Crews of dinghies and other small sailing boats need to hold a sheet or control line under load, haul more of it in with one hand, and free it at once when the boat heels. They need a cam cleat: a small deck fitting that grips the rope by itself when the hand lets go, and releases it when the rope is jerked upward.

The cleat lives in sun, spray and salt water. It gets a rinse at best, never grease. Rope runs over it thousands of times a season and must not saw into it. It replaces worn cleats on existing holes, so the screw pattern is fixed. The fitter supplies the screws and drives them from above into a complete cleat. Until then it must hold together loose in a drawer or a hand.

It sells in the middle of the market. Cost matters, but smooth running and long life matter as much.

The maker is a marine hardware firm with machining, sheet metal, plastics moulding, finishing and assembly departments. It buys castings, extrusions, wire goods, fasteners and standard bearing parts outside.

| Item | Target or limit |
|---|---|
| Rope | 3 to 6 mm |
| Working load, no lasting damage | 700 N on 6 mm rope, 300 N on 3 mm |
| Breaking load | at least 1,400 N on 6 mm rope |
| Room on deck, moving parts in any position | 55 x 30 mm, 25 mm high |
| Mass without screws | at most 25 g |
| Mounting | flat deck, two DIN 965 M4 countersunk screws (head 7.5 x 2.2 mm) at 27 mm centres, heads not proud |
| Closing | by itself, without lubricant |
| Yearly volume | 50,000 |

---

Heights are from the deck. The rope is hauled toward the front and its load pulls toward the back.

**1. What the rope does to the cams**

I size for 785 N (80 kgf), 12 percent above the working load. A 6 mm rope, squeezed to about 4.4 mm, meets the teeth about 16° off the line between the pivots. Each cam takes half the pull, so the wedge force is 785 / 2 / sin 16° = 1,424 N. A 3 mm rope wedges at a flatter angle, about 8°, but 300 / 2 / sin 8° is only 1,080 N. The thick rope governs.

The rope stays put only if the cam's surface offers a grip of tan 16° = 0.29. I don't trust smooth wet plastic for that, so the cams need teeth.

**2. Screws through the pivots**

The holes are fixed at 27 mm centres. If the pivots stand outboard of the screws, the cams sweep over the screw heads and the fitter can't reach them. If they stand inboard, there is no length left for a useful cam. So each screw goes down through a hollow pivot post. It also ties the most loaded piece straight to the deck.

Each cam can then reach 13.5 mm to the centre line. Rounded ends of 11.9 mm radius close the plan.

**3. A cam that closes the gap under load**

The toothed edge falls from about 16 mm radius at the nose to 11 mm at the back. Turning the cam 50° opens the gap from about 0.7 to 6.6 mm, which covers 3 to 6 mm rope. The rope's load drags the cams toward shut and tightens the grip.

There are seven teeth at 2.7 mm pitch. Their steep faces stand against the load, and a 0.5 mm radius on all tips but the blunt last one spares the rope. They run upright, so a jerk slides the rope out of the top. Sloping shoulders form a funnel that guides it back in.

**4. Balls for running, solid lands for holding**

A plain bearing is cheaper. On a 10.6 mm post with friction of 0.25, though, a side force of only 12 / (0.25 x 5.3) = 9 N would stall a 12 N mm closing spring. Balls roll freely without grease.

Balls alone can't hold the cleated rope. With two rows of 15, the worst ball would see about 5 x 1,424 / 30 = 237 N, far too much for a 2.5 mm plastic ball. So the two jobs are split:
- The balls have 0.15 mm of radial play and the solid lands 0.2 mm. After 0.05 mm of squeeze the cam bears on the lands.
- The lower land is a plinth, 15.5 mm across, with about 1.5 mm of bearing height. The upper one is a 3 mm ledge inside the cam, which bears on the post.
- With the squeezed rope's centre near 11.1 mm, the plinth takes about 63 percent (900 N) and the ledge 530 N. On projected area that is 900 / (1.5 x 15.5) = 39 MPa and 530 / (3 x 10.5) = 17 MPa.

The ledge lies between the rows, so the lower row carries the cam down onto the base and the upper row carries it up against the cap. Sixteen balls would fit in a row; I use 15 so that they don't bind. They are bought acetal balls, which can't rust.

**5. Springs under the cams**

A coil above the bearing would add its 3.4 mm to a 22.5 mm stack and break the 25 mm limit, unless the base were thinned. The base needs its depth to keep the posts from spreading, so the coil goes into that depth, round the foot of the post.

The wire is spring-hard 316, 0.7 mm, in 3.5 turns of 11.6 mm mean diameter. The rate is 185,000 x 0.7⁴ / (64 x 11.6 x 3.5) = 17 N mm per radian. Wound up by 40° at assembly, it gives 12 N mm shut and 27 N mm fully open. Turned over, the same spring serves the other cam.

A lug under each cam runs in a curved slot in the base, and the slot's ends are the two stops. The lug carries the pin that the spring pushes on.

**6. Black pieces in glass-filled nylon**

The cams are in PA6-GF30. The base carries more and is in polyarylamide, a stronger nylon, with 50 percent glass. Together they weigh 15.5 g. In aluminium (2.7 against 1.36 and 1.64 g/cm³) they would weigh 28 g, over the limit before anything else is added. Nylon doesn't corrode, and at 50,000 a year it pays for steel moulds.

The base is hollow underneath, with a 2.1 mm top wall and side walls of about 1.5 mm. Ribs 3.1 mm thick stiffen the bridge between the two spring pockets. Four more stand round each spring, on the side that the wedged rope presses down.

**7. Steel where the rope rubs**

Hauled rope would saw into the plastic front edge. A metal base would cure that but costs mass, so I put steel only there: a 2 x 11 mm pin of 316, standing 0.1 mm above the base. The base is moulded round it, and the 1.7 mm mouth holds it in.

**8. Closing the cleat without screws**

Each cap has a hollow stem pressed 7 mm into the post. The underplate has two hollow spigots pressed 4 mm in from below. Both are 0.1 mm tight on 6 mm. They are plain PA6, UV-stabilised, which gives more in a press fit than the glass-filled grades.

Cap, post and underplate form one solid column under the screw. The post's end stands 0.3 mm above the upper balls, so tightening doesn't pinch them.

**Making the pieces**

- **Base:** injection moulded round the wear pin, which sits on two rests in the mould. Everything draws along the posts. The mould is held near 130 °C, as polyarylamide needs.
- **Cams:** injection moulded in left and right cavities. Two cores meet at the top of the ledge. The thick nose is cored from below.
- **Caps:** injection moulded, with a core pin up to the countersink. The stem's diameter needs the closest control.
- **Underplate:** injection moulded at an even 1.8 mm, apart from the grooves for the drive pins.
- **Wear pin:** cut from bright wire, ends chamfered, tumbled, passivated.
- **Springs:** wound outside on a supplier's wire former, stress-relieved, passivated.
- **Bought:** 60 acetal balls of 2.5 mm per cleat.

**Putting it together**

1. Set the base with its posts up, its rim raised to leave room for the drive pins, and lay 15 balls on each plinth. A 0.3 mm rim keeps them there.
2. Lower each cam over its post, with its lug in the slot.
3. Fill the upper rows and press the caps home.
4. Swing both cams to check that they run freely.
5. Turn the cleat over, drop in the springs, and hook them on the anchor pins and behind the drive pins.
6. Press the underplate on. The drive pins' tips run in its grooves, so the springs can't slip off.
7. Check that both cams snap shut.

For service, the underplate is prised off and a 5 mm drift up the post drives the cap out.

**Check against the brief**

| Target | Verdict |
|---|---|
| Rope 3 to 6 mm | Met: gap about 0.7 to 6.6 mm |
| 700 N without lasting damage | Missed if read strictly: the most loaded balls flatten slightly at their contact points before the lands take over. Sparing them takes a step well under 0.05 mm, finer than moulding surely holds, so the model keeps 0.05 mm, and before release I ask the buyer: are slight flats acceptable if the cams still run freely? Base to be tested |
| 300 N on 3 mm rope | Missed in the same strict sense, at the balls. The wedge force is below the 6 mm case |
| Breaking load 1,400 N | To be tested on moist samples, also sun-hot: by the estimate below, the plinth's root sees 178 MPa and holds about 220 MPa |
| 55 x 30 x 25 mm | Met: 49.2 x 24.2 x 22.5 mm shut. Open noses bring the width to about 27.5 mm, and end play the height to 22.8 mm |
| 25 g | Met: 21 g, of which the base is 9.1 g, the cams 6.4 g and the rest 5.4 g |
| Screws | Met: 27 mm centres, 4.3 mm holes, 8.4 mm countersinks; heads lie flush |
| Closes by itself | 12 N mm at the shut stop; snap to be tested with salt and sand |
| Holds together unscrewed | Press fits at both ends; pull-off to be tested |
| Rope frees with a jerk and doesn't saw in | To be tested: steel guards the front edge only, and the back edge is bare plastic. If the rope cuts in there, that edge needs a steel pin too |
| Long life in sun and salt water | Not shown: fully open, the spring wire sees 32 x 27 / (π x 0.7³) = 800 MPa. Its fatigue, the wear of teeth and balls, and the weathering of the plastics need a cycling test with salt and sunlight |
| 50,000 a year | Open: moulding and wire forming suit it, but 60 x 50,000 = 3 million balls a year have to be placed. The assembly time, and a feeder for the balls, are still to be worked out |
| Middle price | Not costed: moulds, material, bought parts and assembly are to be priced before release |

**The weak spot, and trade-offs I accept**

- The inner root of each plinth is the weak spot of the base. I estimate about 100 MPa there at 785 N with frictionless pivots, so at 1,400 N the root sees 100 x 1,400 / 785 = 178 MPa. Moist PA6-GF30 holds about 105 MPa and would give way near 820 N. That is why the base is in polyarylamide with 50 percent glass, which I reckon at about 220 MPa moist (280 MPa dry). The margin is only 220 / 178 = 1.24, slack screws make the bridge work harder, and a black base loses strength as the sun heats it, so before release moist samples must hold 1,400 N, also when sun-hot. This plastic is dearer, heavier and less forgiving in the press fits, where the softer PA6 stems have to take up most of the 0.1 mm.
- The caps are plastic without a metal sleeve, so the screws take about 0.5 N m and no more. Larger countersunk heads than DIN 965 will stand proud.
- The balls have no cage, and press fits alone close the cleat until it is screwed down.
- The stop lugs aren't meant to take the full load on empty cams. A wedged rope holds the cams off their stops.

design.py (build123d, millimetres) builds the pieces and their assembly, and ends with product, the parts list, where each made piece names the folder of its shop programs. Its other words: bodies: what moves as one, the first standing still; joins: how the copies of a body hold; joints: a tree, each at 0 in the pose drawn; flexible: thin and springy; stops: copies that meet at the end of a range; springs: their two ends; order: each copy with the way it comes from, and how far; show: about six seconds of the product at work; stands: false if it is held, hung or bolted down; mounted: what a wall, door or bench holds; carries: the load of its use; yearly: how many are made in a year; spec: the ratings, loads, sizes and flows of such a product.

FILE: design.py
"""Ball-bearing cam cleat for 3 to 6 mm rope. The rope is hauled toward -y, and its load pulls toward +y."""
from math import acos, asin, atan2, degrees, radians, sin, tan

from build123d import *


# Mounting face, for two DIN 965 M4 countersunk screws (head 7.5 x 2.2, 90 degrees) that the fitter supplies
centres, screw_hole, countersink_d = 27, 4.3, 8.4
pivots = [(-centres / 2, 0), (centres / 2, 0)]
draft, race_draft = 1, 0.7

# Base and underplate
end_r, end_x, end_y = 11.9, 12.5, -0.9  # the round ends stand forward of the pivots
waist_r = 100  # hollow of the front; the back is straight
plate_t, plate_lip, plate_edge, seam_edge = 1.8, 0.2, 0.5, 0.3
base_top, base_edge, base_draft = 7.7, 1.8, 1.5
wall, ceiling, well_r, pocket_r = 1.6, 5.6, 6.7, 0.5  # spring pockets
rib_t, props, first_prop, prop_step = 2, 4, 52, 36  # ribs round each spring, on the side that the wedged rope presses down
cells, cell_l, cell_w, cell_pitch, cell_y = 4, 9, 1.4, 4.5, 0.2  # they core out the bridge and leave ribs from post to post
drain_w, drain_h = 2, 0.5  # one at each end
dip_r, dip_slope, dip_y = 12, 10, 6  # rope entry at the back
wear_d, wear_l, wear_chamfer, wear_y, wear_z = 2, 11, 0.2, -10, 6.8  # the pin is moulded in
wear_mouth = 1.7  # the plastic closes over the pin to this width
wear_place = Pos(0, wear_y, wear_z) * Rot(0, -90, 0)
rest_d, rest_x = 1.5, 3.5  # holes left by the two rests that carry it in the mould

# Bearings: two rows of balls in each cam, in races that hug them
ball_d, row_balls, race_play, end_play, race_corner = 2.5, 15, 0.15, 0.3, 1.3
post_d, post_foot_d, post_bore = 10.6, 9.4, 5.3  # the bore passes a 5 mm drift, which drives the cap out for service
plinth_h, plinth_root, ledge_t, land_play = 2.2, 1, 3, 0.2  # plinth and ledge take a cleated rope's load off the balls
lip_h, lip_w = 0.3, 0.3  # on the plinth, to keep the lower row in place until the cam is on
race_floor = base_top + plinth_h
ledge_z = race_floor + ball_d
rows_z = [z + ball_d / 2 for z in (race_floor, ledge_z + ledge_t)]
post_top = ledge_z + ledge_t + ball_d + end_play

# Caps, and the press fits at both ends of the posts
cap_d, cap_t, cap_crown, cap_edge = 14.8, 3.8, 0.25, 0.7
seat_d, stem_l, spigot_l, interference, lead = 6, 7, 4, 0.1, 0.3
stem_z, spigot_z = post_top - stem_l - lead, plate_t + spigot_l + lead
neck_z = spigot_z + lead

# Left cam, about its pivot
cam_foot, cam_h, top_tilt = 8.1, 12.9, (-4.5, -5.5, 0)  # the top rises toward the nose
foot_r, foot_y, rim_r, rim_y, rim_edge = 10.1, -0.6, 9.5, -0.2, 1.1
grip_curve = [(13.4, -9.8), (13.35, -3), (12.6, 1.6), (10, 5), (5.5, 8)]  # its radius falls from the nose backward
shoulder_w = [2.8, 2.5, 2.8, 2, 0.8]  # at each point of the curve
shoulder_h, shoulder_bulge, grip_lean = 3.4, 0.2, 0.35
tooth_pitch, tooth_rake, first_tooth, tooth_depths = 2.7, 0.7, 0.6, [1.8, 1.8, 1.9, 1.8, 1.4, 0.9]
tip_r, root_r, tooth_draft = 0.5, 0.15, 1.2
mouth_d, mouth_edge = 15.9, 0.25
core_d, core_at, core_depth = 2.8, (8.8, -7), 11.5  # cores out the nose

# Drive pin, stop lug and spring
pin_d, drive_r, shut_angle, swing = 2.2, 9.5, -58, 50
pin_tip, groove_h = 1.4, 0.7  # the pin runs in a groove of the underplate, so that the spring cannot slip off it
lug_w, lug_arc, slot_play = 2.4, 13, 0.3
anchor_r, anchor_angle, anchor_web = 8.2, -165, (2.6, 1.2)
wire_d, coil_r, coil_pitch, full_turns, hook_wrap, hook_tail = 0.7, 5.8, 0.78, 3, 45, 0.7
preload = 40  # degrees by which the coil is wound up to hook it on


def polar(radius, angle):
    return Vector(radius, 0).rotate(Axis.Z, angle)


drive_pin, anchor_pin = polar(drive_r, shut_angle), polar(anchor_r, anchor_angle)
coil_z, hook_r = (plate_t + ceiling) / 2, (pin_d + wire_d) / 2
coil_start = anchor_angle - degrees(acos((coil_r + hook_r) / anchor_r))
coil_end = shut_angle + degrees(acos((coil_r + hook_r) / drive_r))
coil_wrap = 360 * full_turns + (coil_start - coil_end) % 360
coil_h = coil_pitch * coil_wrap / 360
legs = [(r ** 2 - (coil_r + hook_r) ** 2) ** 0.5 for r in (anchor_r, drive_r)]


def lean(height, angle=draft):
    return height * tan(radians(angle))


def post_r(z):
    return post_d / 2 - lean(z - race_floor, race_draft)


def race_r(z):
    """Radius of the cam's bore where a row of balls runs at height z."""
    return post_r(z) + ball_d + race_play


def corners(sketch, points):
    return [sketch.vertices().sort_by_distance(point)[0] for point in points]


def outline(grow=0):
    """Plan of base and underplate."""
    r, turn_in = end_r + grow, degrees(asin(end_x / (waist_r + end_r)))
    with BuildSketch(mode=Mode.PRIVATE) as plan:
        with BuildLine():
            right = CenterArc((end_x, end_y), r, -90 - turn_in, 180 + turn_in)
            left = CenterArc((-end_x, end_y), r, 90, 180 + turn_in)
            Line(right @ 1, left @ 0)
            RadiusArc(left @ 1, right @ 0, waist_r - grow)
        make_face()
    return plan.sketch


def stop_slot():
    """Plan of the slot in which the left cam's lug swings, about its pivot."""
    short = degrees(slot_play / drive_r)
    with BuildSketch(mode=Mode.PRIVATE) as slot:
        with BuildLine():
            path = CenterArc((0, 0), drive_r, shut_angle - short, 2 * short - lug_arc - swing)
        SlotArc(path, lug_w - 2 * lean(cam_foot - ceiling) + 2 * slot_play)
    return slot.sketch


def make_base():
    pivot, section, axis = Plane.XY.shift_origin(pivots[0]), Plane.XZ.shift_origin(pivots[0]), Axis(pivots[0], (0, 0, 1))
    with BuildPart() as base:
        with BuildSketch(Plane.XY.offset(plate_t)):
            add(outline())
        extrude(amount=base_top - plate_t, taper=base_draft)
        fillet(base.edges().group_by(Axis.Z)[-1], base_edge)
        with Locations(Pos(0, dip_y, base_top) * Rot(-90 - dip_slope, 0, 0)):
            Cylinder(dip_r, end_r, align=(Align.CENTER, Align.MAX, Align.MIN), mode=Mode.SUBTRACT)

        # spring pockets with their ribs, and the ribbed bridge between them; drains
        with BuildSketch(Plane.XY.offset(ceiling)) as pockets:
            add(outline(-wall))
            Rectangle(centres - 2 * well_r, centres, mode=Mode.SUBTRACT)
            with Locations(pivots[0]), PolarLocations(well_r, props, first_prop, props * prop_step):
                Rectangle(well_r, rib_t, align=(Align.MIN, Align.CENTER), mode=Mode.SUBTRACT)
            with Locations((0, cell_y)), GridLocations(0, cell_pitch, 1, cells):
                Rectangle(cell_l, cell_w)
            fillet(pockets.vertices(), pocket_r)
        extrude(amount=plate_t - ceiling, taper=-draft, mode=Mode.SUBTRACT)
        fillet(base.edges().filter_by_position(Axis.Z, ceiling - 0.01, ceiling + 0.01), 0.8 * pocket_r)
        with Locations((-end_x - end_r, 0, plate_t)):
            Box(3 * wall, drain_w, 2 * drain_h, mode=Mode.SUBTRACT)

        # the left side, mirrored at the end: a post on its plinth, with a seat at each end
        with BuildSketch(section) as post:
            plinth_r = race_r(race_floor) - land_play
            under, step = (post_foot_d / 2 + lean(ceiling - plate_t), ceiling), (plinth_r + lean(plinth_h, race_draft), base_top)
            root, top, reach = (post_d / 2, race_floor), (post_r(post_top), post_top), step[0] + 1.05 * plinth_root
            Polygon((0, plate_t), (post_foot_d / 2, plate_t), under, (reach, ceiling), (reach, base_top), step,
                    (plinth_r, race_floor + lip_h), (plinth_r - lip_w, race_floor + lip_h), (plinth_r - lip_w - lip_h, race_floor),
                    root, top, (0, post_top), align=None)
            fillet(corners(post, [under]), pocket_r)
            fillet(corners(post, [root]), race_corner)
            fillet(corners(post, [step]), plinth_root)
            chamfer(corners(post, [top]), lead)
        revolve(axis=axis)
        with BuildSketch(section):
            Polygon((0, plate_t), (seat_d / 2, plate_t), (seat_d / 2, spigot_z), (post_bore / 2, neck_z),
                    (post_bore / 2 + lean(stem_z - neck_z), stem_z), (seat_d / 2, stem_z), (seat_d / 2, post_top), (0, post_top), align=None)
        revolve(axis=axis, mode=Mode.SUBTRACT)

        # anchor pin of the spring, tied to the wall, and the slot whose ends stop the cam's lug
        with BuildSketch(pivot.offset(ceiling)):
            with Locations(anchor_pin):
                Circle(pin_d / 2)
                Rectangle(*anchor_web, align=(Align.MAX, Align.CENTER))
        extrude(amount=plate_t - ceiling, taper=race_draft)
        with BuildSketch(pivot.offset(ceiling)):
            add(stop_slot())
        extrude(amount=ceiling - plate_t, both=True, taper=-draft, mode=Mode.SUBTRACT)

        # bed of the wear pin, whose mouth is narrower than the pin
        with Locations((0, wear_y, base_top)):
            Box(wear_l + 2 * wear_chamfer, wear_mouth, wear_d / 2, mode=Mode.SUBTRACT)
        add(wear_place * make_wear_pin(), mode=Mode.SUBTRACT)
        with BuildSketch(Plane.XY.offset(plate_t)):
            with Locations((-rest_x, wear_y)):
                Circle(rest_d / 2)
        extrude(amount=wear_z - plate_t, taper=draft, mode=Mode.SUBTRACT)
        split(bisect_by=Plane.YZ, keep=Keep.BOTTOM)
        mirror(about=Plane.YZ)
    return base.part


def spigot(length):
    """A hollow press-fit stem with a lead-in, standing on z = 0."""
    r = (seat_d + interference) / 2
    with BuildPart(mode=Mode.PRIVATE) as stem:
        with BuildSketch(Plane.XZ):
            Polygon((screw_hole / 2, 0), (r, 0), (r, length - lead), (r - lead, length), (screw_hole / 2 + lean(length, race_draft), length), align=None)
        revolve()
    return stem.part


def pin_grooves():
    """Room in the underplate for the tips of both drive pins."""
    with BuildPart(mode=Mode.PRIVATE) as grooves:
        with BuildSketch(Plane.XY.shift_origin(pivots[0]).offset(plate_t)):
            add(stop_slot())
            offset(amount=slot_play)
        extrude(amount=-groove_h)
        mirror(about=Plane.YZ)
    return grooves.part


def make_underplate():
    with BuildPart() as plate:
        with BuildSketch():
            add(outline(plate_lip))
        extrude(amount=plate_t)
        fillet(plate.edges().group_by(Axis.Z)[0], plate_edge)
        fillet(plate.edges().group_by(Axis.Z)[-1], seam_edge)
        add(pin_grooves(), mode=Mode.SUBTRACT)
        with Locations(Plane.XY.offset(plate_t)), Locations(*pivots):
            Hole(screw_hole / 2)
            add(spigot(spigot_l))
    return plate.part


def make_cap():
    rim, crest = (cap_d / 2 - lean(cap_t), cap_t - cap_crown), (countersink_d / 2, cap_t)
    with BuildPart() as cap:
        with BuildSketch(Plane.XZ) as section:
            Polygon((screw_hole / 2, 0), (cap_d / 2, 0), rim, crest, (screw_hole / 2, cap_t - (countersink_d - screw_hole) / 2), align=None)
            fillet(corners(section, [rim, crest]), cap_edge)
        revolve()
        add(spigot(stem_l), rotation=(180, 0, 0))
    return cap.part


def cam_plan(rise=0, setback=0):
    """Smooth outline of the cam. rise: 0 at the foot, 1 at the top; setback: the share of the shoulder's width that is taken off."""
    r, centre = foot_r + (rim_r - foot_r) * rise, Vector(0, foot_y + (rim_y - foot_y) * rise)
    points = [Vector(p) - Vector(p).normalized() * (grip_lean * rise + w * setback) for p, w in zip(grip_curve, shoulder_w)]
    nose = points[0] - centre
    flank = degrees(atan2(nose.Y, nose.X) - acos(r / nose.length))
    with BuildSketch(mode=Mode.PRIVATE) as plan:
        with BuildLine():
            back = CenterArc(centre, r, 90, 270 + flank)
            Line(back @ 1, points[0])
            Spline(*points, back @ 0, tangents=[(0, 1), (-1, 0)])
        make_face()
    return plan.sketch


def tooth_gaps():
    """What is taken from the foot's outline to leave saw teeth, whose steep flanks hold the rope against its load."""
    curve = cam_plan().edges().filter_by(GeomType.BSPLINE)[0]

    def spot(pitches, depth):
        u = (first_tooth + pitches * tooth_pitch) / curve.length
        return curve @ u + (curve % u).rotate(Axis.Z, 90) * depth

    tips = [spot(k, 0) for k in range(len(tooth_depths))]
    roots = [spot(k + tooth_rake, depth) for k, depth in enumerate(tooth_depths)]
    zigzag = [point for pair in zip(tips, roots) for point in pair]
    with BuildSketch(mode=Mode.PRIVATE) as gaps:
        Polygon(tips[0] - Vector(1, 1), (centres, -centres), (centres, centres), spot(len(tips), -tip_r), *zigzag[::-1], align=None)
        fillet(corners(gaps, tips), tip_r)
        fillet(corners(gaps, roots), root_r)
    return gaps.sketch


def make_left_cam():
    foot, ledge_top, clear = Plane.XY.offset(cam_foot), ledge_z + ledge_t, cam_h + shoulder_h
    with BuildPart() as cam:
        # wall, shoulder and teeth
        shoulder = [foot.offset(cam_h - drop).rotated(top_tilt) * cam_plan(1 - drop / cam_h, setback)
                    for drop, setback in ((shoulder_h, 0), (shoulder_h / 2, 0.5 - shoulder_bulge), (0, 1))]
        loft([foot * cam_plan(), shoulder[0]])
        loft(shoulder)
        fillet(cam.faces().filter_by(GeomType.PLANE).sort_by(Axis.Z)[-1].edges(), rim_edge)
        extrude(foot * tooth_gaps(), amount=clear, taper=-tooth_draft, mode=Mode.SUBTRACT)

        # bore: a lead-in, two races with the ledge between them, and the mouth for the cap
        with BuildSketch(Plane.XZ) as bore:
            lower, upper = (race_r(ledge_z), ledge_z), (race_r(rows_z[1]) - lean(ball_d / 2), ledge_top)
            Polygon((0, cam_foot), (race_r(cam_foot) + lead, cam_foot), (race_r(cam_foot + 2 * lead), cam_foot + 2 * lead), lower,
                    (post_r(ledge_z) + land_play, ledge_z), (post_r(ledge_top) + land_play, ledge_top),
                    upper, (race_r(rows_z[1]) + lean(ball_d / 4), rows_z[1] + ball_d / 4), (mouth_d / 2, post_top),
                    (mouth_d / 2 + lean(cam_foot + clear - post_top), cam_foot + clear), (0, cam_foot + clear), align=None)
            fillet(corners(bore, [lower, upper]), race_corner)
        revolve(mode=Mode.SUBTRACT)
        fillet(cam.edges(Select.LAST).filter_by(lambda edge: edge.center().Z > post_top + mouth_edge and edge.length > cam_h / 2), mouth_edge)

        # core hole in the nose; the stop lug, which runs in the base's slot and carries the drive pin
        with BuildSketch(foot):
            with Locations(core_at):
                Circle(core_d / 2)
        extrude(amount=core_depth, taper=draft, mode=Mode.SUBTRACT)
        with BuildSketch(foot):
            with BuildLine():
                path = CenterArc((0, 0), drive_r, shut_angle, -lug_arc)
            SlotArc(path, lug_w)
        extrude(amount=cam_foot - ceiling, dir=(0, 0, -1), taper=draft)
        with BuildSketch(Plane.XY.offset(ceiling)):
            with Locations(drive_pin):
                Circle(pin_d / 2)
        extrude(amount=pin_tip - ceiling, taper=race_draft)
    return cam.part


def make_right_cam():
    return mirror(make_left_cam(), Plane.YZ)


def make_wear_pin():
    with BuildPart(mode=Mode.PRIVATE) as pin:
        Cylinder(wear_d / 2, wear_l)
        chamfer(pin.edges().filter_by(GeomType.CIRCLE), wear_chamfer)
    return pin.part


def make_ball():
    with BuildPart() as ball:
        Sphere(ball_d / 2)
    return ball.part


def spring_path():
    """Centre line of the spring's wire, about the left pivot: from the hook on the anchor pin round the coil to the hook on the drive pin."""
    coil = Rot(0, 0, coil_start) * Edge.make_helix(coil_pitch, coil_h, coil_r, (0, 0, -coil_h / 2), lefthand=True)
    with BuildLine(mode=Mode.PRIVATE) as path:
        add(coil)
        for end, way, angle, length in zip((0, 1), (-1, 1), (coil_start, coil_end), legs):
            leg = Line(coil @ end, coil @ end + polar(length, angle - 90 * way))
            chord = polar(2 * hook_r * sin(radians(hook_wrap / 2)), angle + (hook_wrap / 2 - 90) * way)
            hook = TangentArc(leg @ 1, leg @ 1 + chord, tangent=leg % 1)
            Line(hook @ 1, hook @ 1 + (hook % 1) * hook_tail)
    return path.wire()


def make_spring():
    """A torsion spring round the foot of the post, which the opening cam winds tighter. Turned over, it serves the right cam."""
    path = spring_path()
    with BuildPart() as spring:
        with BuildSketch(path ^ 0):
            Circle(wire_d / 2)
        sweep(path=path)
    return spring.part


def ball_row(z):
    """Places of one row of balls round both posts."""
    return [Pos(x, y, z) * place for x, y in pivots for place in PolarLocations((post_r(z) + race_r(z)) / 2, row_balls)]


if __name__ == "__main__":
    ball, cap, spring = make_ball(), make_cap(), make_spring()
    assembly = Compound(children=[
        make_base(),  # Base-1
        make_underplate(),  # Underplate-1
        wear_place * make_wear_pin(),  # Wear pin-1
        Pos(pivots[0]) * make_left_cam(),  # Left cam-1
        Pos(pivots[1]) * make_right_cam(),  # Right cam-1
        *[Pos(x, y, post_top) * cap for x, y in pivots],  # Cap
        *[place * ball for z in rows_z for place in ball_row(z)],  # Ball
        *[Pos(x, y, coil_z) * Rot(0, flip, 0) * spring for (x, y), flip in zip(pivots, (0, 180))],  # Spring
    ])


def on_side(hand, point, z):
    """A point given about the left pivot, on the left (1) or mirrored to the right (-1)."""
    return [hand * (point.X - centres / 2), point.Y, z]


working_load = 785  # newtons, on a 6 mm rope that is squeezed to about 4.4
grip_turn, grip_angle = 30, 16  # how far the cams then stand open, and the slant at which they wedge it
wedge, bite = working_load / 2 / sin(radians(grip_angle)), polar(12, grip_turn - grip_angle)
sides = [("left", "Left cam-1", "Spring-1", 1), ("right", "Right cam-1", "Spring-2", -1)]
rows = [[f"Ball-{2 * row_balls * row + k + 1}" for k in range(2 * row_balls)] for row in range(len(rows_z))]
fixed_tip, moving_tip = sorted((spring_path() @ end for end in (0, 1)), key=lambda tip: tip.Z)
above, below = {"from": [0, 0, 1], "travel": 25}, {"from": [0, 0, -1], "travel": 10}
black, orange = "#29292b plastic", "#f65a24 plastic"

product = {
    "name": "Cam cleat",
    "yearly": 50000,
    "pieces": {
        "Base": {"folder": "base", "material": "polyarylamide (PA-MXD6-GF50)", "finish": black},  # for the roots of the plinths
        "Left cam": {"folder": "left_cam", "material": "PA6-GF30", "finish": black},
        "Right cam": {"folder": "right_cam", "material": "PA6-GF30", "finish": black},
        "Cap": {"folder": "cap", "material": "PA6", "finish": orange},  # this and the underplate take a UV-stabilised grade
        "Underplate": {"folder": "underplate", "material": "PA6", "finish": orange},
        "Wear pin": {"folder": "wear_pin", "material": "stainless steel 316", "finish": "stainless steel"},
        "Spring": {"folder": "spring", "material": "stainless steel 316", "finish": "stainless steel", "flexible": True},  # spring-hard wire, for sea water
        "Ball": {"bought": f"acetal bearing ball {ball_d} mm", "material": "acetal (POM)", "finish": black, "grams": 0.012},
    },
    "bodies": {"frame": ["Base-1"], **{side: [cam] for side, cam, _, _ in sides}},
    "joins": [["Base-1", "Wear pin-1", "overmould"], *[[piece, "Base-1", "press"] for piece in ("Cap-1", "Cap-2", "Underplate-1")]],
    "joints": [{"name": f"{side} cam", "type": "hinge", "on": "frame", "moves": side, "at": on_side(hand, Vector(), ledge_z),
                "axis": [0, 0, -hand], "range": [0, swing]} for side, _, _, hand in sides],
    "stops": [{"joint": f"{side} cam", "at": end, "between": [cam, "Base-1"]} for side, cam, _, _ in sides for end in (0, swing)],
    "springs": [{"copy": coil, "from": ["frame", on_side(hand, fixed_tip, coil_z + hand * fixed_tip.Z)],
                 "to": [side, on_side(hand, moving_tip, coil_z + hand * moving_tip.Z)]} for side, _, coil, hand in sides],
    "order": [
        {"put": ["Wear pin-1"]},
        {"put": ["Base-1"], **below},  # it is moulded round the pin
        *[{"put": rows[0][k::3], **above} for k in range(3)],
        {"put": ["Left cam-1", "Right cam-1"], **above},
        *[{"put": rows[1][k::3], **above} for k in range(3)],
        {"put": ["Cap-1", "Cap-2"], **above},
        {"put": ["Spring-1", "Spring-2"], **below},
        {"put": ["Underplate-1"], **below},
    ],
    "show": [{"move": {"left cam": angle, "right cam": angle}, "seconds": seconds}
             for angle, seconds in ((swing, 1.5), (grip_turn, 1), (swing, 1), (grip_turn, 1), (swing, 1), (0, 0.5))],
    # the pull reaches the cams through the wedged rope, not against their stops
    "carries": [{"on": ["Left cam-1", "Right cam-1"], "newtons": working_load, "way": [0, 1, 0]}],
    "stands": False,
    "mounted": ["Underplate-1", "Base-1"],  # the fitter's screws clamp caps, posts and underplate to the deck
    "spec": {"size": [49, 24, 22.5], "grams": 21, "mates": [["Base-1", f"holes {centres}"]],
             # each cam's share of the wedged rope's force, shown on the shut cam
             "loads": [{"on": cam, "newtons": round(wedge), "way": [-hand * bite.X, -bite.Y, 0], "at": on_side(hand, bite, cam_foot + 3)}
                       for _, cam, _, hand in sides]},
}
